Hand-over after the visit to an electronics assembler

Their operators trim component leads on soldered boards with hand cutters. It is slow, stub lengths vary and clippings stay on the boards. They want a benchtop lead-cutting robot that one person loads. We expect to sell 300 a year.

**Work**
- Boards lie solder side up: up to 250 mm long, 25 to 150 mm wide, 1.0 to 1.6 mm thick. Both long edges are free for 5 mm. Components hang up to 30 mm below.
- Copper leads up to 1.5 mm thick stand up to 6 mm tall. Stubs may be 2 mm at most.
- One cut every 1.5 s, with moves of up to 100 mm and a quarter turn between cuts.
- Repeatability 0.1 mm.

**Ratings**
- Travel 300 x 300 mm across the board and 100 mm in height, plus one full turn of the cutter.
- Speed 350 mm/s across, 300 mm/s in height, 360 degrees/s in turning.
- The setter must be able to change the cutter's approach angle by at least 20 degrees without teaching the points again.
- 10 kg on the work table, and 3 kg for a heavier cutting tool later.

**Place**
- Bench space 750 mm deep, 700 mm wide and 650 mm high, with everything at the ends of its travel. Mass up to 75 kg.
- Each bench has 220 V mains on an IEC C13 lead, with 350 W allowed, and air at 0.6 MPa in 6 mm tube. The air is sometimes wet.
- Clippings conduct. They must be collected, and must not reach the electrics or the guides.

**Stop**
- An emergency stop must take power from all motion and from the cutter. Nothing may drop. One failed contact must not defeat it, and restarting needs a separate reset.

Setters teach the points at the machine.

**Design reasoning**

**A cut that closes on itself**

I start with the lead. A 1.5 mm copper wire has 1.77 mm² of section, and at about 220 N/mm² it takes some 390 N if cut square. A saw disc would push the board sideways and make dust. Two jaws squeeze against each other, so the cutting force never enters the frame. An electric cutter would put a geared motor on the head, and air is already at the bench, so I buy an air nipper with a 26 mm piston. At 0.6 MPa it gives 531 mm² x 0.6 = 318 N, less 25 N for its return spring. With a wedge slope of 0.168, friction of 0.15 and levers of 30 to 27 mm, the edges get 293 / (2 x 0.318) x 30/27 = about 510 N.

The nipper leans at 45 degrees. With the tip 1.3 mm over the board, its body stands 11 mm over the board and passes uncut neighbours. The jaws don't: leads within about 10 mm behind them must be cut first. Edges along the nipper's length would cross a lead at a slant, over 2.5 mm² for 1.5 mm wire, which takes about 550 N. So I order jaws with flat undersides, whose edges run along these and lie level at 40 degrees. Two shoulder screws run in an arc slot centred on the tip, so a change of tilt leaves the tip on the turning axis and the taught points stay valid. The slot allows 30 to 60 degrees. Below 40 degrees the edges would dip towards the board, and below about 36 the body would touch 6 mm leads.

**Which part moves**

An arm standing 100 mm behind a 300 mm square needs √(400² + 150²) = 427 mm of reach, and all its joints' play shows at the tip. A bridge that travels over a fixed board needs a driven rail on each side. I let the table run front to back and the head run across a fixed bridge. The price is depth: at the rear end of travel the board rail's stop reaches 49 mm behind the base.

The table rides on one 15 mm rail with two blocks. With 10 kg at the plate's edge, 117 mm from the rail, the roll moment is 98 N x 0.117 m = 11.5 N·m. That is about 380 N on each block's 15 mm track, against a rating of 11.4 kN. The rail sits in a grey iron bed, which expands nearly as steel does. An aluminium bed would differ from a 430 mm rail by 0.05 mm in 10 K.

The bridge is an aluminium beam on two 65 x 25 mm columns. Head, slide and a 3 kg tool weigh about 70 N. The beam's 6 x 66 mm rear wall alone would sag 0.009 mm over 390 mm. Two 12 mm rails 40 mm apart take the overhang: 70 N x 82 mm / 40 mm = 144 N on each block, which is rated 3.72 kN.

**Belts, and what each must pull**

A screw of 10 mm lead would have to turn at 2,100 rpm for 350 mm/s, where a stepper has little torque left. A 20-tooth pulley of 3 mm pitch moves 60 mm a turn, so 350 rpm is enough. One size of 1.2 N·m motor serves table, head and slide. At a pulley radius of 9.55 mm it holds 126 N, and I count on half of that, 63 N.

- Table: 12.9 kg loaded, so 4.9 m/s² and full speed within 13 mm.
- Head: 7.1 kg, so 8.9 m/s².
- Slide: 4.5 kg weighs about 45 N. An extension spring carries at least 10 N, which leaves 35 N for the motor. Without current a 0.6 N·m brake holds 63 N.
- Turning: a 0.42 N·m motor through 16 to 48 teeth gives 1.26 N·m holding and 0.63 N·m rated. A 3 kg tool centred 60 mm off the axis needs 0.0108 kg·m² x 42 rad/s² = 0.45 N·m to reach speed in 0.15 s.

The spindle turns in two 6001 bearings, preloaded by a wave spring. Each long belt is tightened by a jack screw that pushes the idler's nut along a fork.

**A cradle for many boards**

One board rail is fixed. The other slides on two 8 mm rods in ball bushes and is locked by brass-tipped screws, for boards 20 to 168 mm wide. Ledges reach 3 mm under the board and clamp bars 4 mm over it, inside the free edge. The rods' tops lie 44 mm below the board, and the clamps' air tubes are the nearest thing at 39 mm. A twin-rod cylinder on each rail pulls its bar down with 26 N and lifts it 10 mm, and the board slides out to the front.

**Clippings, leads and the stop**

A suction nozzle's mouth stands 8 mm above the jaws' tip, clear of uncut leads, and a 10 mm hose leads to a filter cup. An air ejector makes the vacuum, so no pump is needed. Over the table's rail lies an aluminium strip. The steel saddle's 3 mm wings pass beneath it, through a 6 mm slit under an overhanging edge. A cover closes the bridge's front between the carriage and the head.

Head leads rise inside the left column, run through a chamber of the beam apart from the belt, and follow a drag chain. A smaller chain serves the table's air lines. The tray under the base carries the supply, four drivers, motion card and valves. A filter regulator takes the liquid water out of the air.

Each of the stop button's two contacts drops its own relay. These two in series feed two drive relays, the brake and the valves of nipper and clamps; the suction valve stays fed through a stop. The button's relays pull in again only by the reset button, and only if both drive relays have really opened. The tray is full, so the second drive relay stands on the middle cross member. A pendant teaches the points.

**What 300 a year asks of the shapes**

Sides, columns, beam, front panel and the covers over bed and beam are long constant sections, so they are 6063 extrusions, sawn, drilled and milled. The bed is a sand casting with draft on its unmachined flank. Most small blocks and plates are milled from 6061, because a few hundred of each don't repay a casting die. Brackets are laser-cut and bent stainless sheet.

Assembly starts with the bed and its drive, then cross members, sides and panels. Dowels place the left column on the base, the beam on that column and the right column on both. The loaded tray goes in from below, then come decks, saddle, head, fixture and tool. For service the tray drops on eight screws, and each deck is held by two from above.

**Against the brief**

- Boards: met for length, width, thickness and hanging parts. The rear stop ends level with the board, out of the way of jaws and nozzle. Its 2 mm pad keeps the board's end within the jaws' reach, which would otherwise miss a strip of 2 mm. Missed beside the middle of each clamp, where the nozzle can meet the clamp's bridge. The nozzle needs a higher seat, also for 60 degrees, where its mouth sinks by 3 mm; to be worked out, as a higher mouth sucks less at the jaws.
- 1.5 mm leads: met by calculation. The edges give 510 N, and at 60 degrees, the worst tilt, the cut takes 390 / cos 20° = 415 N. Edges along the nipper's length would need 550 N at 45 degrees and 780 N at 60. Stubs: met by calculation up to 50 degrees, with 1.3 + 1.5 x tan 10° = 1.56 mm, but not shown at 60. There, with the tip at 1.3 mm, a 1.5 mm lead keeps at most 1.3 + 1.5 x tan 20° = 1.85 mm. Edges along the nipper's length would leave 3.3 mm at 45 degrees with the tip at 1.8 mm, and for 2 mm the tip would have to go down to 0.5 mm, where the jaws may meet the solder. The 1.85 mm is only 0.15 mm under the limit, and the usual 10% tolerance on a 1.6 mm board's thickness is 0.16 mm. So the tip's height must follow each batch's thickness, and the boards' bow and the height of their solder must still be checked. The 1.85 mm also counts on a tip that ends flush with the lead's far side: at 60 degrees the tip may pass the lead by 0.4 mm at most.
- Cycle: about 0.4 s to move and turn, 0.2 s down and up, 0.2 s to cut and open, so 0.8 s. Met by calculation.
- Repeatability: to be tested. The motors run without encoders, and 10 N sideways at the tip bends the 10 mm spindle by about 0.09 mm, so hose drag matters.
- Travel: 300 x 300 x 100 mm, met. The lowest 55 mm of the stroke is usable only with a lower fixture, and limits in the controller keep the jaws off this one. One turn: met over the board, missed at the left end of the bridge, where the nipper's tube would touch the column; the controller bars that too. An elbow must lead that tube clear, and the left column must be cut back for the nipper's cap, to be worked out.
- Speeds and both payloads: met by the forces above.
- Approach angle: 40 to 60 degrees keeps the edges from dipping and clears tall leads, met, but thick leads want the flat end of that range, where the cut is easier and less slanted. At 40 degrees the nipper's body stands only 8.6 mm over the board, and a clamp's bridge 10 mm, so points near a bridge must be taught with the nipper leaning away from it.
- Space: about 672 mm deep, 600 wide and 560 high with hose, pendant cord and table travel, met. The mains plug and its lead need some 30 mm more depth, which is still inside. The guard must fit in the 48 mm of depth, 100 of width and 90 of height that are left.
- Mass: rated 65 kg, met. The parts I have estimated add up to 56 kg. The guard may add 10 kg to the rating.
- Power: the supply is rated 350 W at its output, and would then draw more than the 350 W allowed. But the drivers take 10 A at most and all else 1 A, so 24 V x 11 A = 264 W, or about 310 W from the mains at 85% efficiency: met by calculation. The draw from the mains is to be measured. The rear inlet takes the C13 lead.
- Wet air: handled by the filter regulator, whose elbow takes the 6 mm tube. Clippings: suction is to be tested, and the slit beside the strip is a weak spot. Brushes must close it; how they let the saddle's wings pass is to be worked out.
- Stop: the circuit covers the reset and a failed contact in the button, its two relays or a drive relay, and the brake holds the slide; to be tested. If one contact of a drive relay welds, its other may stay shut too, and with a single relay the drivers would keep their power; the second one in series still opens. The suction runs on through a stop, as a clipping still in the hose could otherwise fall back. "Nothing may drop" is missed in one place: a raised clamp bar, under 0.1 kg, can sink when its air is vented. Friction rings on the clamps' rods must carry the bars; to be worked out.

Other trade-offs remain. The steel rails on the aluminium beam see a 0.04 mm mismatch in 10 K. The single table rail will roll a little under an off-centre load; how far that moves the board is to be worked out. Hose and tube wind around the head in a full turn, and the free length they need for it must still be found. The machine has no enclosure, so it needs a guard, also behind the base, whose door takes power from drives, brake and nipper through two contacts. Teaching with it open needs slow moves, a dead nipper and a hold-to-run switch on the pendant.

**Still open**

The model that follows doesn't have these changes yet: the nozzle's higher seat, the elbow for the nipper's tube and the cut in the left column, the brushes, the clamps' friction rings, and the guard with its door contacts and the pendant's hold-to-run switch. Its release waits for all of them.

design.py (build123d, millimetres) builds the pieces and their assembly, and ends with product, the parts list, where each made piece names the folder of its shop programs. Its other words: bodies: what moves as one, the first standing still; joins: how the copies of a body hold; joints: a tree, each at 0 in the pose drawn; stops: copies that meet at the end of a range; couples: gears, screws, belts and cables; followers: pushed along until they touch; springs: their two ends; cables: drawn only; order: each copy with the way it comes from, and how far; show: about six seconds of the product at work; carries: the load of its use; yearly: how many are made in a year; spec: the ratings, loads, sizes and flows of such a product; drives: what moves each axis; tools: tool points with their payload. Part 1 of 6:

FILE: design.py
"""Benchtop gantry robot that cuts component leads: table (Y), head (X), slide (Z), spindle (R) and a tilted air nipper.

+x is the machine's front, +y its right side. The axes keep the maker's letters: Y runs along x, X along y.
"""

import math
from functools import cache

from build123d import *


def grid(first, second):
    return [(a, b) for a in first for b in second]


def pair(middle, half):
    return (middle - half, middle + half)


def row(start, pitch, count):
    return [start + pitch * k for k in range(count)]


SIDES = (-1, 1)  # left, right

# Metric screws: ISO 261 pitch, ISO 273 clearance hole, counterbore, ISO 4762 head, ISO 4762 key, ISO 7380 key
PITCH = {3: 0.5, 4: 0.7, 5: 0.8, 6: 1, 8: 1.25}
CLEAR = {3: 3.4, 4: 4.5, 5: 5.5, 6: 6.6, 8: 9}
COUNTERBORE = {3: 6.5, 4: 7.5, 5: 9}
CAP_HEAD = {3: 5.5, 4: 7, 5: 8.5, 6: 10}
CAP_KEY = {3: 2.5, 4: 3, 5: 4, 6: 5}
LOW_KEY = {3: 2, 4: 2.5, 5: 3, 6: 4}
SUNK_HEAD = 2.24  # ISO 10642, in diameters
NUT = {3: (5.5, 2.4), 4: (7, 3.2)}  # ISO 4032
WASHER_D, WASHER_BORE, WASHER_T = 12, 4.3, 1.6  # thick washer M4
PIPE_D, PIPE_PITCH = 9.728, 0.907  # ISO 228 G1/8
LEAD_IN = 0.4

# Base
BASE_HALF, BASE_Z, DECK_Z = 195, 20, 94
BASE_REAR, BASE_FRONT = 12, 577  # ends of the side profiles
SIDE_IN, SIDE_FOOT_W, SIDE_FOOT_T = 177, 14, 8
SIDE_SLOTS_Z, TOP_SLOT_Y = (35.5, 85.5), 185
SLOT_NECK, SLOT_LIP, SLOT_ROOM, SLOT_DEPTH = 4.5, 1.5, 8, 4.5
PORT_Y, PORTS_Z = 184, (38, 80)  # screws in the side profiles' ends
DECK_T, LEDGE_T, SIDE_LEDGE_Y, BED_LEDGE_Y, DECK_GAP = 4, 5, 165, 54, 0.3
DECK_SCREWS, DECK_EARTH = grid((340, 430), [48.5]), (385, 88)  # a deck comes off from above
CROSS_X, CROSS_W, CROSS_T = (47, 149, 542), 70, 20  # they carry the bed between the sides
CROSS_END_SCREWS, CROSS_BED_SCREWS = grid(pair(0, 20), pair(0, 171)), grid([0], pair(0, 20))
CROSS_UNIT_X, CROSS_UNIT_Y, CROSS_UNIT_SCREWS = 12.5, 95, grid([0], pair(0, 35))  # for earth bar, fuse block and mains clips
FOOT_D, FOOT_H, FOOT_Y = 30, 8, 140
TRAY_T, TRAY_HALF, TRAY_GAP, TRAY_SCREWS = 3, 188, 0.5, grid((98, 230, 360, 490), pair(0, 182))
TRAY_Z = BASE_Z - TRAY_T
CAP_T = 1.5
PANEL_HALF = BASE_HALF - CAP_T
NOSE = [(BASE_FRONT, DECK_Z), (590, DECK_Z), (615, 70), (615, 45), (604, 43), (604, BASE_Z), (BASE_FRONT, BASE_Z)]
NOSE_WALL = 4
NOSE_SCREWS = [(586, 89.5), (610.5, 66), (610.5, 49), (599.5, 24.5)]
CORNER_SCREWS, CORNER_LONG = grid([584], (46, 72)), 12
REAR_CAP_SCREWS = grid([3.5], (25, 46, 72, 90))
SLOPE_MIDDLE = ((NOSE[1][0] + NOSE[2][0]) / 2, (NOSE[1][1] + NOSE[2][1]) / 2)
SLOPE_NORMAL = Vector(NOSE[1][1] - NOSE[2][1], 0, NOSE[2][0] - NOSE[1][0]).normalized()
BUTTONS_Y, STOP_Y, BUTTON_HOLE = (-82, 0, 82), 148, 16.2  # IEC 60947-5-1 D16; the button next to the stop is its reset
AIR_HOLE, AIR_HOLE_D = (96, 46), 8.5
SWITCH_AT, SOCKET_AT = (530, 59), (480, 59)  # in the right side
SWITCH_HOLE, SOCKET_HOLE, SOCKET_THREAD, SWITCH_DEPTH, POCKET_WALL = 20.2, 19.2, 9, 18, 2.5
POCKET_X, POCKET_Z = (460, 550), (42, 76)
INLET_AT, FAN_AT, INLET_SCREW, FAN_SCREW = (-100, 59), (130, 59), 20, 16  # in the rear panel
INLET_SCREWS = grid([INLET_AT[0]], pair(INLET_AT[1], INLET_SCREW))
FAN_SLOTS = grid(row(FAN_AT[0] - 9, 9, 3), FAN_AT[1:])
FAN_SCREWS = grid(pair(FAN_AT[0], FAN_SCREW), pair(FAN_AT[1], FAN_SCREW))

# Units on the tray: place, and screws about that place
SUPPLY_AT, SUPPLY_SCREWS = (396, -103), grid(pair(0, 75), pair(0, 25))
DRIVERS_AT, DRIVER_SCREWS = grid(row(203, 31, 4), [101]), grid([0], pair(0, 50))
CARD_AT, CARD_SCREWS = (368, 104), grid(pair(0, 40), pair(0, 50))
BOARD_AT, BOARD_SIZE, BOARD_SCREWS = (462, 104), (70, 100), grid(pair(0, 30), pair(0, 45))
VALVE_BLOCK_AT, VALVE_STATIONS, VALVE_INLET, VALVE_SCREWS = (230, -100), grid(row(-23, 23, 3), [0]), (-38, -19), grid(pair(0, 39.5), (-6, 20))
FILTER_AT, RELAY_AT, RELAY_2_AT = (98, -100), (98, 100), (130, 110)  # the second drive relay stands on the middle cross member
EAR_SCREWS, EAR_T = grid([0], pair(0, 29)), 3
EARTH_BAR_AT, FUSES_AT = (CROSS_X[0] + CROSS_UNIT_X, -CROSS_UNIT_Y), (CROSS_X[1] + CROSS_UNIT_X, CROSS_UNIT_Y)
EARTH_BAR_SIDE, EARTH_WAYS, FUSES_H = 9, row(-27, 6, 10), 24
TRAY_EARTH, NOSE_EARTH, SIDE_EARTH, REAR_EARTH = (98, -150), (587, -110), (80, 45), (-140, 59)
TAG_T, TOOTH_T = 1, 0.5
EARTH_STACK = TAG_T + 2 * TOOTH_T  # a tag between two toothed washers
MAINS_D, LEAD_D, CLIP_T, CLIP_W, SIDE_CLIPS = 5, 3.6, 1, 8, grid((240, 360, 490), [72])
PILLAR_H, PCB_T, BOARD_HOLE = 8, 1.6, 3.2
TRAY_VENTS = grid(row(345, 24, 3) + row(450, 24, 2), [104])

# Steppers (NEMA 23 and 17), belts and guides
BIG_SIDE, BIG_LONG, BIG_BOLTS, BIG_PILOT, BIG_FLANGE = 56.4, 56, 47.14 / 2, 38.1, 5
SMALL_SIDE, SMALL_LONG, SMALL_BOLTS, SMALL_PILOT = 42.3, 40, 31 / 2, 22
BRAKE_D, BRAKE_LONG = 48, 14
BELT_PITCH, PULLEY_TEETH, WIDE_BELT, NARROW_BELT = 3, 20, 15, 9  # HTD 3M
PULLEY_R = BELT_PITCH * PULLEY_TEETH / (2 * math.pi)
BELT_LAND, BELT_BACK, BELT_TOOTH = 9.17, 10.42, 1.15  # radii on the pulley, height of a tooth
GRIP_W, GRIP_DEPTH, BELT_NIP = 1.6, 1.2, 0.2  # a clamp's grooves wedge the teeth's flanks, and it shuts so far into the belt's back
CLAMP_SHUT = BELT_BACK - BELT_NIP
HUB_L, RIM_T, BELT_PLAY = 7.5, 1.2, 1.3
WIDE_LINE, NARROW_LINE = 21, 17  # motor flange to the middle of the belt
IDLER_EXTRA, IDLER_SLOT, MOTOR_WALL = 5, 9.5, 6
IDLER_SPACER = WIDE_LINE - MOTOR_WALL - (WIDE_BELT + IDLER_EXTRA) / 2
IDLER_SPACER_D, IDLER_SPACER_BORE = 10, 5.2
IDLER_WASHER_D, IDLER_WASHER_BORE, IDLER_WASHER_T, IDLER_SEAT_W = 10, 5.3, 1, 11  # ISO 7089 M5: it carries the Z idler's sleeve over its slot
IDLER_NUT_X, IDLER_NUT_W, FORK_T = (-11, 5), 10, 6  # nut and fork lie about the idler, with -x toward the motor
FORK_X, FORK_W, FORK_THROAT, FORK_SCREWS, JACK_LONG = (-26, -2), 18, -15, grid([-20.5], pair(0, 5.2)), 16
RAIL15 = dict(wide=15, high=15, hole=4.5, head=7.5, sink=5.3)
RAIL12 = dict(wide=12, high=8, hole=3.5, head=6, sink=4.5)
BLOCK15 = dict(rail=RAIL15, top=28, gap=4.3, wide=34, long=61.4, steel=39.4, screws=grid(pair(0, 13), pair(0, 13)), thread=4, deep=5)
BLOCK12 = dict(rail=RAIL12, top=13, gap=3, wide=27, long=34.7, steel=21.7, screws=grid(pair(0, 7.5), pair(0, 10)), thread=3, deep=3.5)
BLOCK12_LONG = dict(BLOCK12, long=45.4, steel=32.4, screws=grid(pair(0, 10), pair(0, 10)))
SENSOR_SCREW, SENSOR_EAR = 8, 3
FLAG_W, FLAG_T, FLAG_REACH, FLAG_PITCH = 8, 1, 32, 8
Y_BUMPER_D, Y_BUMPER_H, BUMPER_POST_D, Z_BUMPER_D, Z_BUMPER_H, BUFFER_D, Z_BUFFER_LONG = 20, 7, 14, 8, 7, 7, 22

# Y axis: the bed between the decks, the saddle and the cover strip
TABLE_X, Y_RANGE, SADDLE_HALF = 385, (-280, 20), 63
END_T = 2
BED_REAR, BED_FRONT, BED_HALF, BED_TOP = BASE_REAR + END_T, BASE_FRONT - END_T, 40, 102
BED_Z, BED_FLOOR, BED_SEAT, BED_SHOULDER, TROUGH_Y, BED_DRAFT = FOOT_H + CROSS_T, 43, 72, 75, 4, 1.5
BED_IN = BED_HALF - MOTOR_WALL
Y_RAIL_Y, Y_RAIL_ENDS, Y_RAIL_SCREWS, Y_BLOCKS = -16, (40, 470), row(75, 60, 7), pair(0, 32)
Y_MOTOR_X, Y_IDLER_X, Y_BELT_Z, Y_BELT_Y = 50, 521, 59, BED_HALF - WIDE_LINE
Y_MOTOR_SCREWS = grid(pair(Y_MOTOR_X, BIG_BOLTS), pair(Y_BELT_Z, BIG_BOLTS))
Y_BUMPERS = [(TABLE_X + end + side * (SADDLE_HALF + Y_BUMPER_D / 2), Y_RAIL_Y) for side, end in zip(SIDES, Y_RANGE)]
Y_SENSOR = (433, 95)
STRIP_HALF, STRIP_LIP, STRIP_TOP = 42, 108, 115
BED_END_SCREWS, STRIP_END_SCREWS = grid(pair(0, 37), [98]), grid(pair(0, 38), [111.5])
SADDLE_Z, SADDLE_KEEL, WING_Z, RISER_Y = BED_SEAT + BLOCK15["top"], BED_IN - 1, (103, 106), (43, 56)
SADDLE_SCREWS = [(block + x, Y_RAIL_Y + y) for block in Y_BLOCKS for x, y in BLOCK15["screws"]]
HANGER_HALF, HANGER_SIDE, HANGER_STEP, HANGER_SCREWS = 15, 27, 78, grid(pair(0, 8), [15])
Y_CLAMP_W, Y_CLAMP_T, Y_CLAMP_SCREWS = 27, 5, grid(pair(0, 9), pair(Y_BELT_Y, 10))
Y_FLAG_SCREWS = grid(row(2, FLAG_PITCH, 2), [85])

# Fixture, about the middle of the table
PLATE_HALF_X, PLATE_HALF_Y, PLATE_Z, PLATE_T = 63, 101, 122, 6
PLATE_TOP = PLATE_Z + PLATE_T
PLATE_SCREWS = grid(pair(0, 56.5), pair(0, sum(RISER_Y) / 2))
ROD_X, ROD_Z, ROD_D = pair(0, 39), 142, 8
ROD_BLOCK_W, ROD_BLOCK_T, ROD_BLOCK_H, ROD_BLOCK_SCREW = 20, 8, 21, 6
RAIL_HALF, RAIL_T, RAIL_LOW, RAIL_TOP, RAIL_FOOT, RAIL_LEAD_IN = 150, 8, 161, 192.5, 52, 1
NEAR_RAIL_Y, FAR_RAIL_Y = -36, 88  # their inner faces
RAIL_SLOT, RAIL_SLOT_Z, RAIL_SLOT_W = (29, 132), 177.5, 6.5
FAR_RAIL_SCREWS = pair(0, 22)
ROD_START = ROD_BLOCK_T - PLATE_HALF_Y
ROD_LONG = FAR_RAIL_Y - ROD_START
BUSH_D, BUSH_LONG, BUSH_SIDE, BUSH_T, BUSH_SINK, BUSH_SCREWS = 15, 24, 25, 5, 3.1, grid(pair(0, 8.5), pair(0, 8.5))  # linear ball bush LMK8
LOCK_X, LOCK_Y, LOCK_H, LOCK_SCREW, LOCK_SINK = (-22.5, 11), (12, 20), 14, -17, 7  # about its rod
LOCK_GAP = ((-11.5, LOCK_X[1]), (0, LOCK_Y[0]), pair(0, LOCK_H / 2))
LEDGE_W, LEDGE_H, LEDGE_SCREWS = 3, 9, grid((-128, -65, 65, 128), [185.9])
WORK_ENDS, WORK_TOP, UNCUT_H, CUT_H = (2 - RAIL_HALF, 132), 192, 6, 1.3  # the stop's pad keeps the board's rear end within the jaws' reach
REST_X, REST_W, REST_STEP, REST_REACH = 127, 8, 3.2, 4.7  # within the free edge of a SMEMA board
END_STOP_T, END_STOP_REACH, END_STOP_Z, END_STOP_SCREWS = 4, 10, (174, WORK_TOP), grid([-RAIL_T / 2], (178, 186))
CYLINDER_W, CYLINDER_T, CYLINDER_Z, CYLINDER_SCREWS = 30, 16, (138, 184), grid([0], (152, 171))
CYLINDER_Y, CYLINDER_RODS, CYLINDER_PORTS_Z, CLAMP_STROKE = -RAIL_T - CYLINDER_T / 2, pair(0, 7.5), (151, 168), 10
CYLINDER_MOUTH = CYLINDER_W / 2 + 11
BAR_HALF, BAR_Y, BAR_T, BRIDGE_T = 115, (-5, 4), 7, 3
BAR_GAP = 1.5  # over the rail, so that the bar still lands on a board of 0.8
BAR_REBATE = (pair(0, BAR_HALF), (BAR_Y[0], 0.5), (0, RAIL_TOP + BAR_GAP - WORK_TOP))  # clears the rail
BAR_TOP = WORK_TOP + BAR_T
BRIDGE_ROD_SCREWS, BRIDGE_BAR_SCREWS = grid(CYLINDER_RODS, [CYLINDER_Y]), grid(pair(0, 10), [-1.5])

# Columns and beam
COLUMN_X, COLUMN_W, COLUMN_T, COLUMN_TOP = 149, 65, 25, 422
COLUMN_REAR, COLUMN_FRONT = pair(COLUMN_X, COLUMN_W / 2)
COLUMN_MIDDLE, COLUMN_OUT = BASE_HALF + COLUMN_T / 2, BASE_HALF + COLUMN_T
COLUMN_ROOM, COLUMN_WALL = 24, 5
COLUMN_LINES = pair(COLUMN_X, 22)
FOOT_SCREWS, FOOT_SINK = grid(COLUMN_LINES, SIDE_SLOTS_Z), 8
FOOT_DOWELS, BEAM_DOWELS = list(zip(pair(COLUMN_X, 27.5), (47, 74))), [(COLUMN_X, 366), (133.5, 418)]
FRAME_DOWEL_D, FRAME_DOWEL_SLIP, FRAME_DOWEL_LONG, FRAME_DOWEL_OUT = 4, 4.02, 12, 5
DUCT_D, DUCT_LOW_Z, DUCT_HIGH, DUCT_HIGH_SIZE, DUCT_HIGH_R = 18, 59, (148, 407.5), (19, 11), 3  # cable holes
BEAM_Z, BEAM_TOP, VISOR_Z, TOP_SCREW_Z = 358, COLUMN_TOP + END_T, COLUMN_TOP, 417
WEB_X, SEAT_X, BEAM_FLOOR, BEAM_PARTITION, BEAM_ROOF, BEAM_SHOULDER = 125, 162, 371, (401, 403.5), 413.5, 2
BEAM_SHORT_SCREWS, BEAM_LONG_SCREW = grid(pair(COLUMN_X, 7), (363, TOP_SCREW_Z)), (COLUMN_LINES[0], TOP_SCREW_Z)
X_BUMPER = (COLUMN_LINES[1], TOP_SCREW_Z)
FASCIA_Z, FASCIA_T, FASCIA_HALF, FASCIA_RIBS = (361, 411), 3.5, 218, row(371, 5, 7)
FASCIA_SCREW_Y, FASCIA_SCREWS_Z = 212, (376, 401)
BEAM_DUCT, BEAM_DUCT_D = (145, -170), 22
SIDE_DUCT_Z, SIDE_DUCT_D, SMALL_DUCT_D = 340, 11, 7
EJECTOR_Z, EJECTOR_H, EJECTOR_LONG, EJECTOR_PORTS, EJECTOR_SCREWS = 405, 20, 34, (16, 27), pair(0, 5.5)

# X axis
HEAD_Y, X_TRAVEL, HEAD_HALF = 20, 300, 38.5
STRIKER_Y, STRIKER_X, STRIKER_Z = (25, 30), 168, 413.6  # the carriage's lugs that meet the buffers
BUFFER_LONG = BASE_HALF - X_TRAVEL / 2 - STRIKER_Y[1]
X_RANGE = pair(-HEAD_Y, X_TRAVEL / 2)
X_RAILS_Z, X_RAIL_HALF, X_RAIL_SCREWS = (367, 407), 185, row(-175, 25, 15)
X_MOTOR_Y, X_IDLER_Y, X_BELT_Z, X_BELT_X = 166, -182, sum(X_RAILS_Z) / 2, WEB_X + WIDE_LINE
X_MOTOR_SCREWS = grid(pair(X_MOTOR_Y, BIG_BOLTS), pair(X_BELT_Z, BIG_BOLTS))
X_SENSOR = (149, 177)
CARRIAGE_X, CARRIAGE_T, POST_Y, POSTS_Z, POST_H = SEAT_X + BLOCK12["top"], 5, 15, (356, 416), 8
CARRIAGE_SCREWS = [(y, rail + z) for rail in X_RAILS_Z for y, z in BLOCK12_LONG["screws"]]
POST_SCREWS, POST_DOWELS = grid(pair(0, 33), POSTS_Z[:1]) + grid([21], POSTS_Z[1:]), grid(pair(0, 20), POSTS_Z[:1])  # no screw lies under the Z rail
ANCHOR_Y, ANCHOR_W, ANCHOR_X, ANCHOR_CAP_T, ANCHOR_SINK = -8, 20, (138, 162), 3, 2.5
ANCHOR_SCREWS, ANCHOR_CAP_SCREWS = grid(pair(ANCHOR_Y, 5), [X_BELT_Z]), grid([157.5], pair(ANCHOR_Y, 5))
ANCHOR_NECK, ANCHOR_LAND, ANCHOR_GRIPS = 5.5, X_BELT_X + WIDE_BELT / 2 + 1.2, row(ANCHOR_Y - 2.5 * BELT_PITCH, BELT_PITCH, 6)
DOWEL_SLIP = 3.05
X_FLAG_SCREWS = grid(row(187, -FLAG_PITCH, 2), [27])

# Head and Z axis, about the middle of the head
BACK_X, BACK_FRONT, BACK_TOP = 192, 202, 529
COVER_REAR, COVER_FRONT, COVER_Z, COVER_STEP, COVER_TOP = 140, 292, 348, 457, 531
COVER_T, COVER_R = 1.5, 15
COVER_SCREWS, COVER_EARTH_Z = grid([197], (364, 415, 448, 500)), 354
VENTS, VENT_SIZE = grid([171], (477, 487, 497)), (28, 3)
NOTCH_Y, NOTCH_Z, NOTCH_R = -18, 519.5, 3  # cable way through the back plate, above the slide's reach
LEAD_SHELF_Y, LEAD_SHELF_SCREWS, LEAD_TIE_X = (-37, -21), grid([197], pair(-29, 3.8)), 236
LOOP_X, LOOP_Z, LOOP_CLIPS_Y, COVER_CLIPS_Z = 281.5, 492, (-31, 22), (430, 500)  # the R leads hang in a loop between two clips
Z_RANGE = (-95, 5)  # over the fixture, the program keeps the jaws above the board
Z_RAIL_Y, Z_RAIL_ENDS, Z_RAIL_SCREWS, Z_BLOCKS = -20, (COVER_Z, 519), row(363, 25, 7), (461, 496.2)
Z_BELT_Y, Z_MOTOR_Z, Z_IDLER_Z, Z_BELT_X = 9, 499, 359.5, BACK_X + NARROW_LINE
Z_MOTOR_SCREWS = grid(pair(Z_BELT_Y, BIG_BOLTS), pair(Z_MOTOR_Z, BIG_BOLTS))
PAD_X, SLIDE_X, SLIDE_FRONT = BACK_FRONT + BLOCK12["top"], 221, 229
SLIDE_Y, PAD_EDGE, SLIDE_Z, SLIDE_SHOULDER, SLIDE_TOP = (-34, 37.5), -6, 377, 495, 510
SLIDE_SCREWS, SLIDE_SINK = [(Z_RAIL_Y + y, block + z) for block in Z_BLOCKS for z, y in BLOCK12["screws"]], 5
LUG_X, LUG_Z, LUG_HALF, LUG_OUT, Z_CLAMP_HALF, Z_CLAMP_T = BACK_FRONT + 1, 474, 13, 28, 7.5, 5
LUG_SCREWS, Z_CLAMP_SCREWS = grid([23.5], pair(LUG_Z, 8)), grid([217], pair(LUG_Z, 3.5))
Z_CLAMP_LAND, Z_CLAMP_GRIPS = Z_BELT_X + NARROW_BELT / 2 + 1.2, row(LUG_Z - 2 * BELT_PITCH, BELT_PITCH, 5)
Z_BUMPER = (25.8, LUG_Z + Z_RANGE[0] - LUG_HALF - Z_BUMPER_D / 2)
TOP_BLOCK_X, TOP_BLOCK_Y, TOP_BLOCK_Z = 224, (-5, 25.5), LUG_Z + LUG_HALF + Z_RANGE[1] + Z_BUFFER_LONG
Z_BUFFER, Z_BUFFER_D = (219.5, 20.5), 6  # it hangs clear of the Z pulley's rim
Z_SENSOR, TOP_BLOCK_SCREWS, TOP_BLOCK_SINK = (7, 518), grid((0, 11.5), [524.3]), 10
Z_SENSOR_SCREWS, Z_FLAG_SCREWS = grid(pair(Z_SENSOR[0], SENSOR_SCREW), Z_SENSOR[1:]), grid(Z_SENSOR[:1], row(475, FLAG_PITCH, 2))
HOOK_D, HOOK_NECK, HOOK_GROOVE, HOOK_GROOVE_W, HOOK_LONG, HOOK_THREAD, HOOK_RELIEF = 6, 3.5, 8, 2, 11, 7, 3
SPRING_X, SPRING_Y, SPRING_Z, SPRING_D, SPRING_WIRE = SLIDE_X - HOOK_GROOVE, TOP_BLOCK_Y[1] + HOOK_GROOVE, (382, 519), 9, 0.9

# R axis
R_X, R_Y, R_MOTOR_Y = 257, -11, 16
SPINDLE_D, SPINDLE_Z = 10, 294
BEARING_BORE, BEARING_D, BEARING_W, BEARINGS_Z = 12, 28, 8, (380, 398)  # 6001
STACK_TOP, WAVE_H, WAVE_BORE = BEARINGS_Z[1] + BEARING_W, 1, 22
HOUSING_FRONT, HOUSING_SIDE, HOUSING_TOP, RETAINER_T = 278.5, 24, STACK_TOP + WAVE_H, 2
SPACER_H = BEARINGS_Z[1] - BEARINGS_Z[0] - BEARING_W
INNER_SPACER_BORE, SHOULDER_D = BEARING_BORE + 0.2, BEARING_D - 4
HOUSING_SCREWS, SLIDE_SEAT_X = grid(pair(R_Y, 17), (384, 400)), 225.5
RETAINER_SCREWS, R_SENSOR_Y = grid(pair(R_X, 13), [-28]) + grid(pair(R_X, 15.5), [18]), 17
R_SENSOR_SCREWS = grid(pair(R_X, SENSOR_SCREW), [R_SENSOR_Y])
COLLAR_D, COLLAR_H, JOURNAL_D, JOURNAL_Z, SPINDLE_TOP, FLAT = 16, 3, 8, 415, 436, 0.5
R_TEETH, R_BELT_W, R_FLAG_REACH = (48, 16), 10, 22  # GT2
R_BELT_Z = JOURNAL_Z + FLAG_T + HUB_L + RIM_T + (R_BELT_W + BELT_PLAY) / 2
SPINDLE_PULLEY_TOP, SPINDLE_THREAD = R_BELT_Z + (R_BELT_W + BELT_PLAY) / 2 + RIM_T, 9  # a screw in the spindle's end clamps pulley and flag on the shoulder
MOUNT_Z, MOUNT_HALF, MOUNT_SLOT_W, MOUNT_SHIFT = (443, 451), 21, 3.6, 1.6
MOUNT_SCREWS = grid(pair(R_MOTOR_Y, 9), [sum(MOUNT_Z) / 2])
R_MOTOR_SCREWS = grid(pair(R_X, SMALL_BOLTS), pair(R_MOTOR_Y, SMALL_BOLTS))
R_INNER_SCREWS, R_OUTER_SCREWS = R_MOTOR_SCREWS[::2], R_MOTOR_SCREWS[1::2]
MOUNT_DUCT, MOUNT_DUCT_D, CARRIER_Y, CARRIER_SCREWS = (232.5, 32.5), 5, (5, 35), grid(pair(R_MOTOR_Y, 6), [sum(MOUNT_Z) / 2])

# Tool, about the tip of the jaws
TIP_Z, TILT, TILT_RANGE = 232, 45, (-15, 15)
TOOL_BLOCK_Z, TOOL_BLOCK_H, TOOL_BLOCK_HALF, TOOL_BLOCK_FRONT = SPINDLE_Z - TIP_Z, 14, 13, 13
TOOL_SCREW_Z = TOOL_BLOCK_Z + TOOL_BLOCK_H / 2
ARC_R, ARC_BAND, ARC_T, ARC_END = 60, 22, 6, 24
TILT_SCREWS, GUIDE_D, GUIDE_LONG, GUIDE_THREAD = grid(pair(0, 9), [56]), 6, 8, 9.5  # two shoulder screws run in the arc slot
SLOT_R, SLOT_LEAD = math.hypot(*TILT_SCREWS[1]), math.degrees(math.atan2(*TILT_SCREWS[1]))
TILT_WASHERS = (2, 1.5)
ARC_SCREWS = grid(pair(0, 7.5), [TOOL_SCREW_Z])
NIPPER_W, NIPPER_H, NIPPER_NOSE, NIPPER_BODY, NIPPER_CAP = 30, 38, 22, (34, 90), 102
NIPPER_BORE, PISTON_Z, CUT_STROKE, OVERTRAVEL, WEDGE_TIP, RETURN_SEAT, RETURN_D = 26, 80, 12, 2, 52, 60, 21.2
JAW_T, JAW_PIVOT, JAW_TAIL, JAW_TAIL_R, JAW_INSIDE, JAW_SPRING_Z = 6, (6, 27), (5, 57), 2.5, 3, 18
JAW_OPEN, JAW_SEAT, EDGE_LAND, EDGE_ANGLE = 1.8, 5, 0.04, 60
EDGE_LEVEL, EDGE_RELIEF = 40, 1.5  # the tilt at which the edges are level, and the room behind them for the clipping
JAW_SHUT = math.asin(JAW_PIVOT[0] / math.dist(JAW_PIVOT, (JAW_OPEN, 0))) - math.atan2(JAW_PIVOT[0] - JAW_OPEN, JAW_PIVOT[1])
WEDGE_SLOPE = (JAW_TAIL[1] - JAW_PIVOT[1]) * math.sin(JAW_SHUT) / CUT_STROKE  # the edges meet before the piston bottoms
ARM_T, ARM_SCREWS, ARM_SHIFT = 4, grid(pair(0, 8), [55]), 5
NOZZLE_Y, NOZZLE_D, NOZZLE_WALL, NOZZLE_Z, NOZZLE_MITRE, HOLDER_Z, HOLDER_H = -7, 8, 0.5, (10, 33), 25, 19, 8  # its mouth stands above uncut leads

# Scrap cup, regulator and pendant
CUP_AT, CUP_TURN, SHELF_Z, SHELF_HALF, SHELF_OUT, SHELF_LOW = (COLUMN_X, -269), -48, 386, 40, -315, 351
SHEET_T, BEND_R, SHELF_T, SHELF_BEND_R = 2, 2, 3, 4
SHELF_SCREWS = grid(COLUMN_LINES, [358])
REGULATOR_AT, REGULATOR_Z, REGULATOR_NECK, REGULATOR_HALF = (63, -222), 96, 20, 23
REGULATOR_SCREWS = grid(pair(REGULATOR_AT[0], 16), SIDE_SLOTS_Z[1:])
PENDANT_HOOKS, PENDANT_Z, PENDANT_T = grid(COLUMN_LINES, [295]), (183, 313), 22

# Drag chains: width, height, angle that each link turns in the loop, and links in the lower and the upper run
LINK_PITCH = 18
X_CHAIN = dict(wide=22, high=15, turn=30, lower=16, upper=5, start=(124, -122, BEAM_TOP), way=(0, 1, 0))
Y_CHAIN = dict(wide=16, high=11, turn=45, lower=14, upper=2, start=(108, 124, DECK_Z), way=(1, 0, 0))
X_BRACKET_Y, X_BRACKET_ARM, X_BRACKET_SCREWS = (-37, -22), (106, 120), grid([-30], (463, 473))  # the arm passes behind the brake
Y_BRACKET_SCREWS = grid((-58, -46), [167])

WAYS = {"+x": (1, 0, 0), "-x": (-1, 0, 0), "+y": (0, 1, 0), "-y": (0, -1, 0), "+z": (0, 0, 1), "-z": (0, 0, -1)}
UP, DOWN = (Align.CENTER, Align.CENTER, Align.MIN), (Align.CENTER, Align.CENTER, Align.MAX)
CUT = Mode.SUBTRACT


def at(point, z, x=None):
    """A place at a point, with its own z and x along the ways named."""
    return Plane(point, x_dir=WAYS.get(x, x), z_dir=WAYS.get(z, z)).location


def on(way, level, spots):
    """Places on a face that looks along way; a spot gives the two other coordinates, in the order x, y, z."""
    k = "xyz".index(way[1])
    return [at((*spot[:k], level, *spot[k:]), way) for spot in spots]


def outward(side):
    return "+y" if side > 0 else "-y"


def across(y):
    """The x-z sketch plane at y."""
    return Plane.XZ.offset(-y)


def chain_links(chain):
    """The place of each link's first pin, from the fixed end to the moving end."""
    place = at(chain["start"], "+z", chain["way"]) * Pos(0, 0, chain["high"] / 2)
    places = [place]
    for turn in [0] * (chain["lower"] - 1) + [chain["turn"]] * (180 // chain["turn"]) + [0] * (chain["upper"] - 1):
        place = place * Pos(LINK_PITCH, 0, 0) * Rot(0, -turn, 0)
        places.append(place)
    return places


def link_seat(chain, k):
    """The middle of the face by which a chain's first (0) or last (-1) link is screwed down."""
    return (chain_links(chain)[k] * Pos(LINK_PITCH / 2, 0, 0)).position - Vector(0, 0, chain["high"] / 2)


X_CHAIN_FOOT, X_CHAIN_END = link_seat(X_CHAIN, 0), link_seat(X_CHAIN, -1) - Vector(0, HEAD_Y, 0)
Y_CHAIN_FOOT, Y_CHAIN_END = link_seat(Y_CHAIN, 0), link_seat(Y_CHAIN, -1) - Vector(TABLE_X, 0, 0)
DECK_DUCT, DECK_DUCT_D = (Y_CHAIN_FOOT.X - 27, Y_CHAIN_FOOT.Y), 14


# Features


def slab(xs, ys, zs, mode=Mode.ADD):
    with Locations((sum(xs) / 2, sum(ys) / 2, sum(zs) / 2)):
        Box(abs(xs[1] - xs[0]), abs(ys[1] - ys[0]), abs(zs[1] - zs[0]), mode=mode)


def patch(us, vs, radius=0, mode=Mode.ADD):
    with Locations((sum(us) / 2, sum(vs) / 2)):
        if radius:
            RectangleRounded(abs(us[1] - us[0]), abs(vs[1] - vs[0]), radius, mode=mode)
        else:
            Rectangle(abs(us[1] - us[0]), abs(vs[1] - vs[0]), mode=mode)


def outline(*corners, mode=Mode.ADD):
    turn = sum(a[0] * b[1] - b[0] * a[1] for a, b in zip(corners, corners[1:] + corners[:1]))
    Polygon(*corners[:: 1 if turn > 0 else -1], align=None, mode=mode)


def discs(spots, d, mode=CUT):
    with Locations(*spots):
        Circle(d / 2, mode=mode)


def round_off(sketch, corners, radius):
    fillet([sketch.vertices().sort_by_distance((*corner, 0))[0] for corner in corners], radius)


def bosses(places, d, high):
    with Locations(*places):
        Cylinder(d / 2, high, align=UP)


def drum(d, zs, mode=Mode.ADD):
    with Locations((0, 0, sum(zs) / 2)):
        Cylinder(d / 2, abs(zs[1] - zs[0]), mode=mode)


def holes(places, d, depth):
    with Locations(*places):
        Cylinder(d / 2, depth, align=DOWN, mode=CUT)


def tapped(places, m, depth):
    """Blind threads; the tap drill goes two pitches deeper."""
    holes(places, m, depth)
    holes(places, m - PITCH[m], depth + 2 * PITCH[m])


def reamed(places, d, depth):
    """Blind H7 holes; the drill goes deeper than the reamer."""
    holes(places, d, depth)
    holes(places, round(d - 0.2, 1), depth + 1.5)


def counterbored(places, m, depth, sink):
    holes(places, CLEAR[m], depth)
    holes(places, COUNTERBORE[m], sink)


def countersunk(places, m, depth):
    holes(places, CLEAR[m], depth)
    with Locations(*places):
        Cone(CLEAR[m] / 2, SUNK_HEAD * m / 2, (SUNK_HEAD * m - CLEAR[m]) / 2, align=DOWN, mode=CUT)


def hexagon(flats, zs, mode=Mode.ADD):
    with BuildSketch(Plane.XY.offset(zs[0])) as section:
        RegularPolygon(flats / 2, 6, major_radius=False)
    extrude(section.sketch, amount=zs[1] - zs[0], mode=mode)


def turned(*corners, mode=Mode.ADD):
    """A body turned about z through (radius, z) corners."""
    with BuildSketch(Plane.XZ) as half:
        outline(*corners)
    revolve(half.sketch, Axis.Z, mode=mode)


def angle_section(sketch, corner, legs, thick=SHEET_T, radius=BEND_R):
    """A sheet bent square: its outer corner, and the signed outer lengths of its level and its upright leg."""
    u, v = corner
    inner = (u + math.copysign(thick, legs[0]), v + math.copysign(thick, legs[1]))
    outline(corner, (u + legs[0], v), (u + legs[0], inner[1]), inner, (inner[0], v + legs[1]), (u, v + legs[1]))
    round_off(sketch, [corner], radius + thick)
    round_off(sketch, [inner], radius)


# Base


def side_profile(side):
    ledge = DECK_Z - DECK_T
    with BuildPart() as profile:
        with BuildSketch(Plane.YZ.offset(BASE_REAR)):
            patch((side * SIDE_IN, side * BASE_HALF), (BASE_Z, DECK_Z), 0.5)
            patch((side * SIDE_LEDGE_Y, side * SIDE_IN), (ledge - LEDGE_T, ledge))
            patch((side * (SIDE_IN - SIDE_FOOT_W), side * SIDE_IN), (BED_Z, BED_Z + SIDE_FOOT_T))
            patch((side * (SIDE_IN + 6), side * (BASE_HALF - 6)), pair(DUCT_LOW_Z, 7), 2, CUT)
            for z in SIDE_SLOTS_Z:
                patch((side * (BASE_HALF - SLOT_LIP), side * BASE_HALF), pair(z, SLOT_NECK / 2), mode=CUT)
                patch((side * (BASE_HALF - SLOT_DEPTH), side * (BASE_HALF - SLOT_LIP)), pair(z, SLOT_ROOM / 2), mode=CUT)
            patch(pair(side * TOP_SLOT_Y, SLOT_NECK / 2), (DECK_Z - SLOT_LIP, DECK_Z), mode=CUT)
            patch(pair(side * TOP_SLOT_Y, SLOT_ROOM / 2 - 0.5), (DECK_Z - SLOT_DEPTH, DECK_Z - SLOT_LIP), mode=CUT)
        extrude(amount=BASE_FRONT - BASE_REAR)
        ports = grid([side * PORT_Y], PORTS_Z)
        tapped(on("-x", BASE_REAR, ports) + on("+x", BASE_FRONT, ports), 4, 11)
        holes(on(outward(side), side * BASE_HALF, FOOT_SCREWS), CLEAR[5], SLOT_LIP)
        tapped(on(outward(side), side * (BASE_HALF - SLOT_DEPTH), FOOT_SCREWS), 5, 10)
        holes(on("-z", BED_Z, [(cross + x, y) for cross in CROSS_X for x, y in CROSS_END_SCREWS if y * side > 0]), 5, SIDE_FOOT_T)
        tapped(on("-z", BASE_Z, [(x, y) for x, y in TRAY_SCREWS if y * side > 0]), 4, 8)
        tapped(on(outward(-side), side * SIDE_IN, [SIDE_EARTH]), 4, 7)
        reamed(on(outward(side), side * BASE_HALF, FOOT_DOWELS), FRAME_DOWEL_D, FRAME_DOWEL_LONG - FRAME_DOWEL_OUT)
        wall = BASE_HALF - SIDE_IN
        holes(on(outward(side), side * BASE_HALF, [(COLUMN_X, DUCT_LOW_Z)]), DUCT_D, wall)
        if side < 0:
            holes(on("-y", -BASE_HALF, [AIR_HOLE]), AIR_HOLE_D, wall)
            tapped(on("-y", SLOT_DEPTH - BASE_HALF, REGULATOR_SCREWS), 4, 10.6)
            tapped(on("+y", -SIDE_IN, SIDE_CLIPS), 4, 7)
        else:
            with BuildSketch(across(BASE_HALF - POCKET_WALL)):  # leaves a panel that switch and socket can grip
                patch(POCKET_X, POCKET_Z, 7)
            extrude(amount=wall - POCKET_WALL, mode=CUT)
            holes(on("+y", BASE_HALF, [SWITCH_AT]), SWITCH_HOLE, POCKET_WALL)
            holes(on("+y", BASE_HALF, [SOCKET_AT]), SOCKET_HOLE, POCKET_WALL)
    return profile.part


def make_left_side():
    return side_profile(-1)


def make_right_side():
    return side_profile(1)


def make_cross_member():
    with BuildPart() as member:
        Box(CROSS_W, 2 * SIDE_IN, CROSS_T, align=UP)
        countersunk(on("-z", 0, CROSS_END_SCREWS + CROSS_BED_SCREWS), 5, CROSS_T)
        tapped(on("+z", CROSS_T, about(grid([CROSS_UNIT_X], pair(0, CROSS_UNIT_Y)), CROSS_UNIT_SCREWS)), 4, 8)
        tapped(on("+z", CROSS_T, about([(RELAY_2_AT[0] - CROSS_X[1], RELAY_2_AT[1])], EAR_SCREWS)), 3, 8)
        holes(on("-z", 0, grid([0], pair(0, FOOT_Y))), 8, CROSS_T)
    return member.part


def on_decks(spots, sides=SIDES):
    return [(x, side * y) for side in sides for x, y in spots]


def deck(side):
    with BuildPart() as panel:
        with BuildSketch():
            patch((BASE_REAR + DECK_GAP, BASE_FRONT - DECK_GAP), (side * (STRIP_HALF + DECK_GAP), side * (SIDE_IN - DECK_GAP)), 1)
            discs(on_decks([DECK_EARTH], [side]), 4)
            if side > 0:
                discs([DECK_DUCT], DECK_DUCT_D)
                discs([(Y_CHAIN_FOOT.X, Y_CHAIN_FOOT.Y)], 3)
        extrude(amount=DECK_T)
        countersunk(on("+z", DECK_T, on_decks(DECK_SCREWS, [side])), 4, DECK_T)
    return panel.part


def make_left_deck():
    return deck(-1)


def make_right_deck():
    return deck(1)


def about(places, spots):
    return [(x + u, y + v) for x, y in places for u, v in spots]


FEET = grid((CROSS_X[0], CROSS_X[-1]), pair(0, FOOT_Y))
TRAY_EARS = about(DRIVERS_AT, DRIVER_SCREWS) + about([FILTER_AT, RELAY_AT], EAR_SCREWS)
PILLARS = about([CARD_AT], CARD_SCREWS) + about([BOARD_AT], BOARD_SCREWS)


def make_tray():  # closes the base between the cross members
    clear = CROSS_W / 2 + TRAY_GAP
    with BuildPart() as tray:
        with BuildSketch():
            patch((CROSS_X[0] + clear, CROSS_X[2] - clear), pair(0, TRAY_HALF), 3)
            patch(pair(CROSS_X[1], clear), pair(0, SIDE_IN + TRAY_GAP), TRAY_GAP, CUT)
            discs(TRAY_SCREWS + about([SUPPLY_AT], SUPPLY_SCREWS), CLEAR[4])
            discs(TRAY_EARS + PILLARS + about([VALVE_BLOCK_AT], VALVE_SCREWS), 3)
            discs([TRAY_EARTH], 4)
            with Locations(*TRAY_VENTS):
                SlotOverall(70, 11, rotation=90, mode=CUT)
        extrude(amount=TRAY_T)
    return tray.part


def on_slope(y):
    return at((SLOPE_MIDDLE[0], y, SLOPE_MIDDLE[1]), tuple(SLOPE_NORMAL), "+y")


def make_front_panel():
    with BuildSketch() as room:
        outline((BASE_FRONT - 2 * NOSE_WALL, DECK_Z), *NOSE[1:-1], (BASE_FRONT - 2 * NOSE_WALL, BASE_Z))
        offset(amount=-NOSE_WALL, kind=Kind.INTERSECTION)
    with BuildPart() as panel:
        with BuildSketch(Plane.XZ) as section:
            outline(*NOSE)
            round_off(section, NOSE[1:4] + NOSE[5:6], 2)
            add(room.sketch, mode=CUT)
            discs(NOSE_SCREWS, 6.4, Mode.ADD)
        extrude(amount=PANEL_HALF, both=True)
        holes([on_slope(y) for y in (*BUTTONS_Y, STOP_Y)], BUTTON_HOLE, NOSE_WALL + 1)
        holes(on("-z", BASE_Z, [NOSE_EARTH]), 4, NOSE_WALL)
        for side in SIDES:
            tapped(on(outward(side), side * PANEL_HALF, NOSE_SCREWS), 3, 8)
    return panel.part


def make_rear_panel():
    with BuildPart() as panel:
        slab((0, BASE_REAR), pair(0, PANEL_HALF), (BASE_Z, DECK_Z))
        with BuildSketch(Plane.YZ):
            with Locations(INLET_AT):
                RectangleRounded(33, 28, 3.5)  # IEC 60320 C14 inlet with a fuse drawer
            with Locations(*FAN_SLOTS):
                SlotOverall(36, 7, rotation=90)
        extrude(amount=BASE_REAR, mode=CUT)
        counterbored(on("-x", 0, grid(pair(0, PORT_Y), PORTS_Z)), 4, BASE_REAR, 4.5)
        holes(on("-x", 0, INLET_SCREWS + FAN_SCREWS), 3, BASE_REAR)
        tapped(on("+x", BASE_REAR, [REAR_EARTH]), 4, 7)
        for side in SIDES:
            tapped(on(outward(side), side * PANEL_HALF, REAR_CAP_SCREWS), 3, 8)
    return panel.part


def make_corner_block():
    with BuildPart() as block:
        slab((0, CORNER_LONG), pair(0, PANEL_HALF - PORT_Y), (PORTS_Z[0] - 5, PORTS_Z[1] + 5))
        counterbored(on("+x", CORNER_LONG, grid([0], PORTS_Z)), 4, CORNER_LONG, 4.5)
        for side in SIDES:
            tapped(on(outward(side), side * (PANEL_HALF - PORT_Y), about([(-BASE_FRONT, 0)], CORNER_SCREWS)), 3, 7.5)
    return block.part


def make_front_cap():
    with BuildPart() as cap:
        with BuildSketch() as plate:
            outline(*NOSE)
            round_off(plate, NOSE[1:4] + NOSE[5:6], 2)
            discs(NOSE_SCREWS + CORNER_SCREWS, CLEAR[3])
        extrude(amount=CAP_T)
    return cap.part


def make_rear_cap():
    with BuildPart() as cap:
        with BuildSketch():
            patch((0, BASE_REAR), (BASE_Z, DECK_Z), 1)
            discs(REAR_CAP_SCREWS, CLEAR[3])
        extrude(amount=CAP_T)
    return cap.part


# Y axis

Y_SENSOR_SCREWS = grid(pair(Y_SENSOR[0], SENSOR_SCREW), Y_SENSOR[1:])
Y_MOTOR_NOTCH = (pair(Y_MOTOR_X, 30), (BED_HALF, BED_LEDGE_Y), (BED_SEAT, DECK_Z))
Y_SENSOR_DUCT = (Y_SENSOR[0] + 40, 80)
MAINS_NOTCH = ((BED_FRONT - 17, BED_FRONT), pair(0, BED_LEDGE_Y), (BED_Z, BED_Z + 7))
Y_RAIL_EDGE = Y_RAIL_Y - RAIL15["wide"] / 2


def make_y_bed():
    """A grey iron casting: it grows with heat as its steel rail does, and damps the steppers."""
    ledge = DECK_Z - DECK_T
    under = ledge - LEDGE_T
    lean = (under - BED_Z) * math.tan(math.radians(BED_DRAFT))
    with BuildPart() as bed:
        with BuildSketch(Plane.YZ.offset(BED_REAR)) as section:
            outline((lean - BED_HALF, BED_Z), (BED_HALF, BED_Z), (BED_HALF, BED_TOP), (-BED_HALF, BED_TOP), (-BED_HALF, under))
            patch(pair(0, BED_LEDGE_Y), (under, ledge))
            round_off(section, [(-BED_HALF, under)], 3)  # the left flank stays as cast
            patch(pair(0, BED_IN), (BED_SHOULDER, BED_TOP), mode=CUT)
            patch((Y_RAIL_EDGE, BED_IN), (BED_SEAT, BED_TOP), mode=CUT)  # the rail lies against this shoulder
            patch((TROUGH_Y, BED_IN), (BED_FLOOR, BED_TOP), mode=CUT)  # the belt's trough
        extrude(amount=BED_FRONT - BED_REAR)
        tapped(on("+z", BED_SEAT, grid(Y_RAIL_SCREWS, [Y_RAIL_Y])), 4, 12)
        tapped(on("+z", BED_SEAT, Y_BUMPERS), 6, 12)
        holes(on("+z", ledge, on_decks(DECK_SCREWS)), 4, LEDGE_T)
        slab(*Y_MOTOR_NOTCH, CUT)
        slab(*MAINS_NOTCH, CUT)
        tapped(on("-z", BED_Z, about(grid(CROSS_X, [0]), CROSS_BED_SCREWS)), 5, 11)
        holes(on("+y", BED_HALF, [(Y_MOTOR_X, Y_BELT_Z)]), BIG_PILOT + 0.1, MOTOR_WALL + 0.5)
        tapped(on("+y", BED_HALF, Y_MOTOR_SCREWS), 4, 9)
        holes(on("+y", BED_HALF, Y_SENSOR_SCREWS + about([(Y_IDLER_X, Y_BELT_Z)], FORK_SCREWS)), 3, MOTOR_WALL)
        holes(on("+y", BED_HALF, [Y_SENSOR_DUCT]), SMALL_DUCT_D, MOTOR_WALL)
        holes(on("-y", -BED_HALF, Y_SENSOR_SCREWS), CLEAR[4], MOTOR_WALL)  # lets a key reach the switch's screws
        holes(on("-z", BED_Z, about([(TABLE_X, 0)], Y_CLAMP_SCREWS)), CLEAR[4], BED_FLOOR - BED_Z)  # the belt clamp's
        holes(on("-y", -BED_HALF, [(Y_IDLER_X, Y_BELT_Z)]), 12, BED_HALF + TROUGH_Y)  # and the idler's
        with BuildSketch(across(BED_HALF)), Locations((Y_IDLER_X, Y_BELT_Z)):
            SlotOverall(IDLER_SLOT, CLEAR[5])
        extrude(amount=MOTOR_WALL, mode=CUT)
        tapped(on("-x", BED_REAR, BED_END_SCREWS) + on("+x", BED_FRONT, BED_END_SCREWS), 3, 8)
    return bed.part


def make_cover_strip():
    with BuildPart() as strip:
        with BuildSketch(Plane.YZ.offset(BED_REAR)):
            patch(pair(0, STRIP_HALF), (STRIP_LIP, STRIP_TOP), 1)
            patch(pair(0, BED_IN), (STRIP_LIP - 2, STRIP_TOP - 3.5), 1, CUT)
        extrude(amount=BED_FRONT - BED_REAR)
        tapped(on("-x", BED_REAR, STRIP_END_SCREWS) + on("+x", BED_FRONT, STRIP_END_SCREWS), 3, 8)
    return strip.part


def make_strip_end():
    with BuildPart() as end:
        with BuildSketch():
            patch(pair(0, STRIP_HALF), (DECK_Z, STRIP_TOP), 1)
            discs(BED_END_SCREWS + STRIP_END_SCREWS, CLEAR[3])
        extrude(amount=END_T)
    return end.part


def make_saddle():
    long = pair(0, SADDLE_HALF)
    with BuildPart() as saddle:
        slab(long, pair(0, SADDLE_KEEL), (SADDLE_Z, WING_Z[1]))
        slab(long, pair(0, RISER_Y[1]), (WING_Z[0], PLATE_Z))
        slab(long, pair(0, RISER_Y[0]), (WING_Z[1], PLATE_Z), CUT)  # the cover strip passes here
        countersunk(on("+z", WING_Z[1], SADDLE_SCREWS + HANGER_SCREWS), 4, WING_Z[1] - SADDLE_Z)
        tapped(on("+z", PLATE_Z, PLATE_SCREWS), 4, 12)
    return saddle.part


def make_belt_hanger():
    foot, (left, right) = Y_BELT_Z + CLAMP_SHUT, pair(Y_BELT_Y, Y_CLAMP_W / 2)
    with BuildPart() as hanger:
        slab(pair(0, HANGER_HALF), (left, right), (foot, HANGER_STEP))
        slab(pair(0, HANGER_HALF), (left, HANGER_SIDE), (foot, SADDLE_Z))
        tapped(on("+z", SADDLE_Z, HANGER_SCREWS), 4, 10)
        tapped(on("-z", foot, Y_CLAMP_SCREWS), 3, 5.5)
        tapped(on("+y", HANGER_SIDE, Y_FLAG_SCREWS), 3, 6)
    return hanger.part


def sleeve(d, bore, high):
    with BuildPart() as ring:
        drum(d, (0, high))
        drum(bore, (0, high), CUT)
    return ring.part


def make_idler_spacer():
    return sleeve(IDLER_SPACER_D, IDLER_SPACER_BORE, IDLER_SPACER)

def make_idler_nut():
    with BuildPart() as block:
        with BuildSketch():
            patch(IDLER_NUT_X, pair(0, IDLER_NUT_W / 2), 1)
            discs([(0, 0)], 5)
        extrude(amount=FORK_T)
    return block.part


def make_tension_fork():
    """Its legs keep the idler's nut from turning, and its jack screw pushes the nut away from the motor."""
    with BuildPart() as fork:
        with BuildSketch():
            patch(FORK_X, pair(0, FORK_W / 2), 1)
            patch((FORK_THROAT, IDLER_NUT_X[1]), pair(0, IDLER_NUT_W / 2 + 0.1), 3, CUT)
        extrude(amount=FORK_T)
        countersunk(on("+z", FORK_T, FORK_SCREWS), 3, FORK_T)
        holes(on("-x", FORK_X[0], [(0, FORK_T / 2)]), 3, FORK_THROAT - FORK_X[0])
    return fork.part


def make_home_flag():
    with BuildPart() as flag:
        with BuildSketch():
            patch((-FLAG_W / 2, FLAG_REACH), pair(0, FLAG_W / 2), 1)
            discs(grid((0, FLAG_PITCH), [0]), CLEAR[3])
        extrude(amount=FLAG_T)
    return flag.part


# Fixture. A rail and what it carries lie about the rail's inner face, with +y toward the board.

ROD_BLOCKS = grid(ROD_X, [ROD_BLOCK_T / 2 - PLATE_HALF_Y])
ROD_BLOCK_SCREWS = about(ROD_BLOCKS, grid(pair(0, ROD_BLOCK_SCREW), [0]))
FIXED_RAIL_SCREWS = grid(FAR_RAIL_SCREWS, [FAR_RAIL_Y + RAIL_T / 2])


def make_fixture_plate():
    with BuildPart() as plate:
        with BuildSketch():
            RectangleRounded(2 * PLATE_HALF_X, 2 * PLATE_HALF_Y, 6)
        extrude(amount=PLATE_T)
        countersunk(on("+z", PLATE_T, PLATE_SCREWS), 4, PLATE_T)
        counterbored(on("-z", 0, ROD_BLOCK_SCREWS), 3, PLATE_T, BUSH_SINK)  # the bushes set the rods parallel before these are tightened
        countersunk(on("-z", 0, FIXED_RAIL_SCREWS), 4, PLATE_T)
        tapped(on("-y", -PLATE_HALF_Y, grid((0, *ROD_X), [PLATE_T / 2])), 3, 6)
    return plate.part


def make_rod_block():
    with BuildPart() as block:
        Box(ROD_BLOCK_W, ROD_BLOCK_T, ROD_BLOCK_H, align=UP)
        countersunk(on("-y", -ROD_BLOCK_T / 2, [(0, ROD_Z - PLATE_TOP)]), 4, ROD_BLOCK_T)
        tapped(on("-z", 0, grid(pair(0, ROD_BLOCK_SCREW), [0])), 3, 7)
    return block.part


ROD_FIT, ROD_THREAD = ROD_D - 0.03, 10  # g6 once it has its 0.01 of chrome


def make_width_rod():
    with BuildPart() as rod:
        drum(ROD_FIT, (0, ROD_LONG))
        chamfer(rod.edges().filter_by(GeomType.CIRCLE), LEAD_IN)
        tapped(on("-z", 0, [(0, 0)]) + on("+z", ROD_LONG, [(0, 0)]), 4, ROD_THREAD)
    return rod.part


def board_rail(foot_z):
    with BuildPart() as rail:
        with BuildSketch(Plane.XZ) as plate:
            patch(pair(0, RAIL_HALF), (RAIL_LOW, RAIL_TOP), 1.5)
            patch(pair(0, RAIL_FOOT), (foot_z, RAIL_LOW))
            round_off(plate, grid(pair(0, RAIL_FOOT), [RAIL_LOW]), 8)
            with Locations(*grid(pair(0, sum(RAIL_SLOT) / 2), [RAIL_SLOT_Z])):
                SlotOverall(RAIL_SLOT[1] - RAIL_SLOT[0], RAIL_SLOT_W, mode=CUT)
        extrude(amount=RAIL_T)
        chamfer(rail.faces().sort_by(Axis.Y)[-1].outer_wire().edges(), RAIL_LEAD_IN)  # leads the board in
        holes(on("+y", 0, LEDGE_SCREWS + CYLINDER_SCREWS), 3, RAIL_T)
    return rail.part


def make_sliding_rail():
    with BuildPart() as rail:
        add(board_rail(ROD_Z - BUSH_SIDE / 2))
        holes(on("+y", 0, grid(ROD_X, [ROD_Z])), BUSH_D + 0.5, RAIL_T)  # each bush finds its place on its rod
        holes(on("+y", 0, grid(pair(0, ROD_X[1] + LOCK_SCREW), [ROD_Z])), 4, RAIL_T)
        tapped(on("-x", -RAIL_HALF, END_STOP_SCREWS), 3, 8)
        holes(on("+y", 0, about(grid(ROD_X, [ROD_Z]), BUSH_SCREWS)), 3, RAIL_T)
    return rail.part
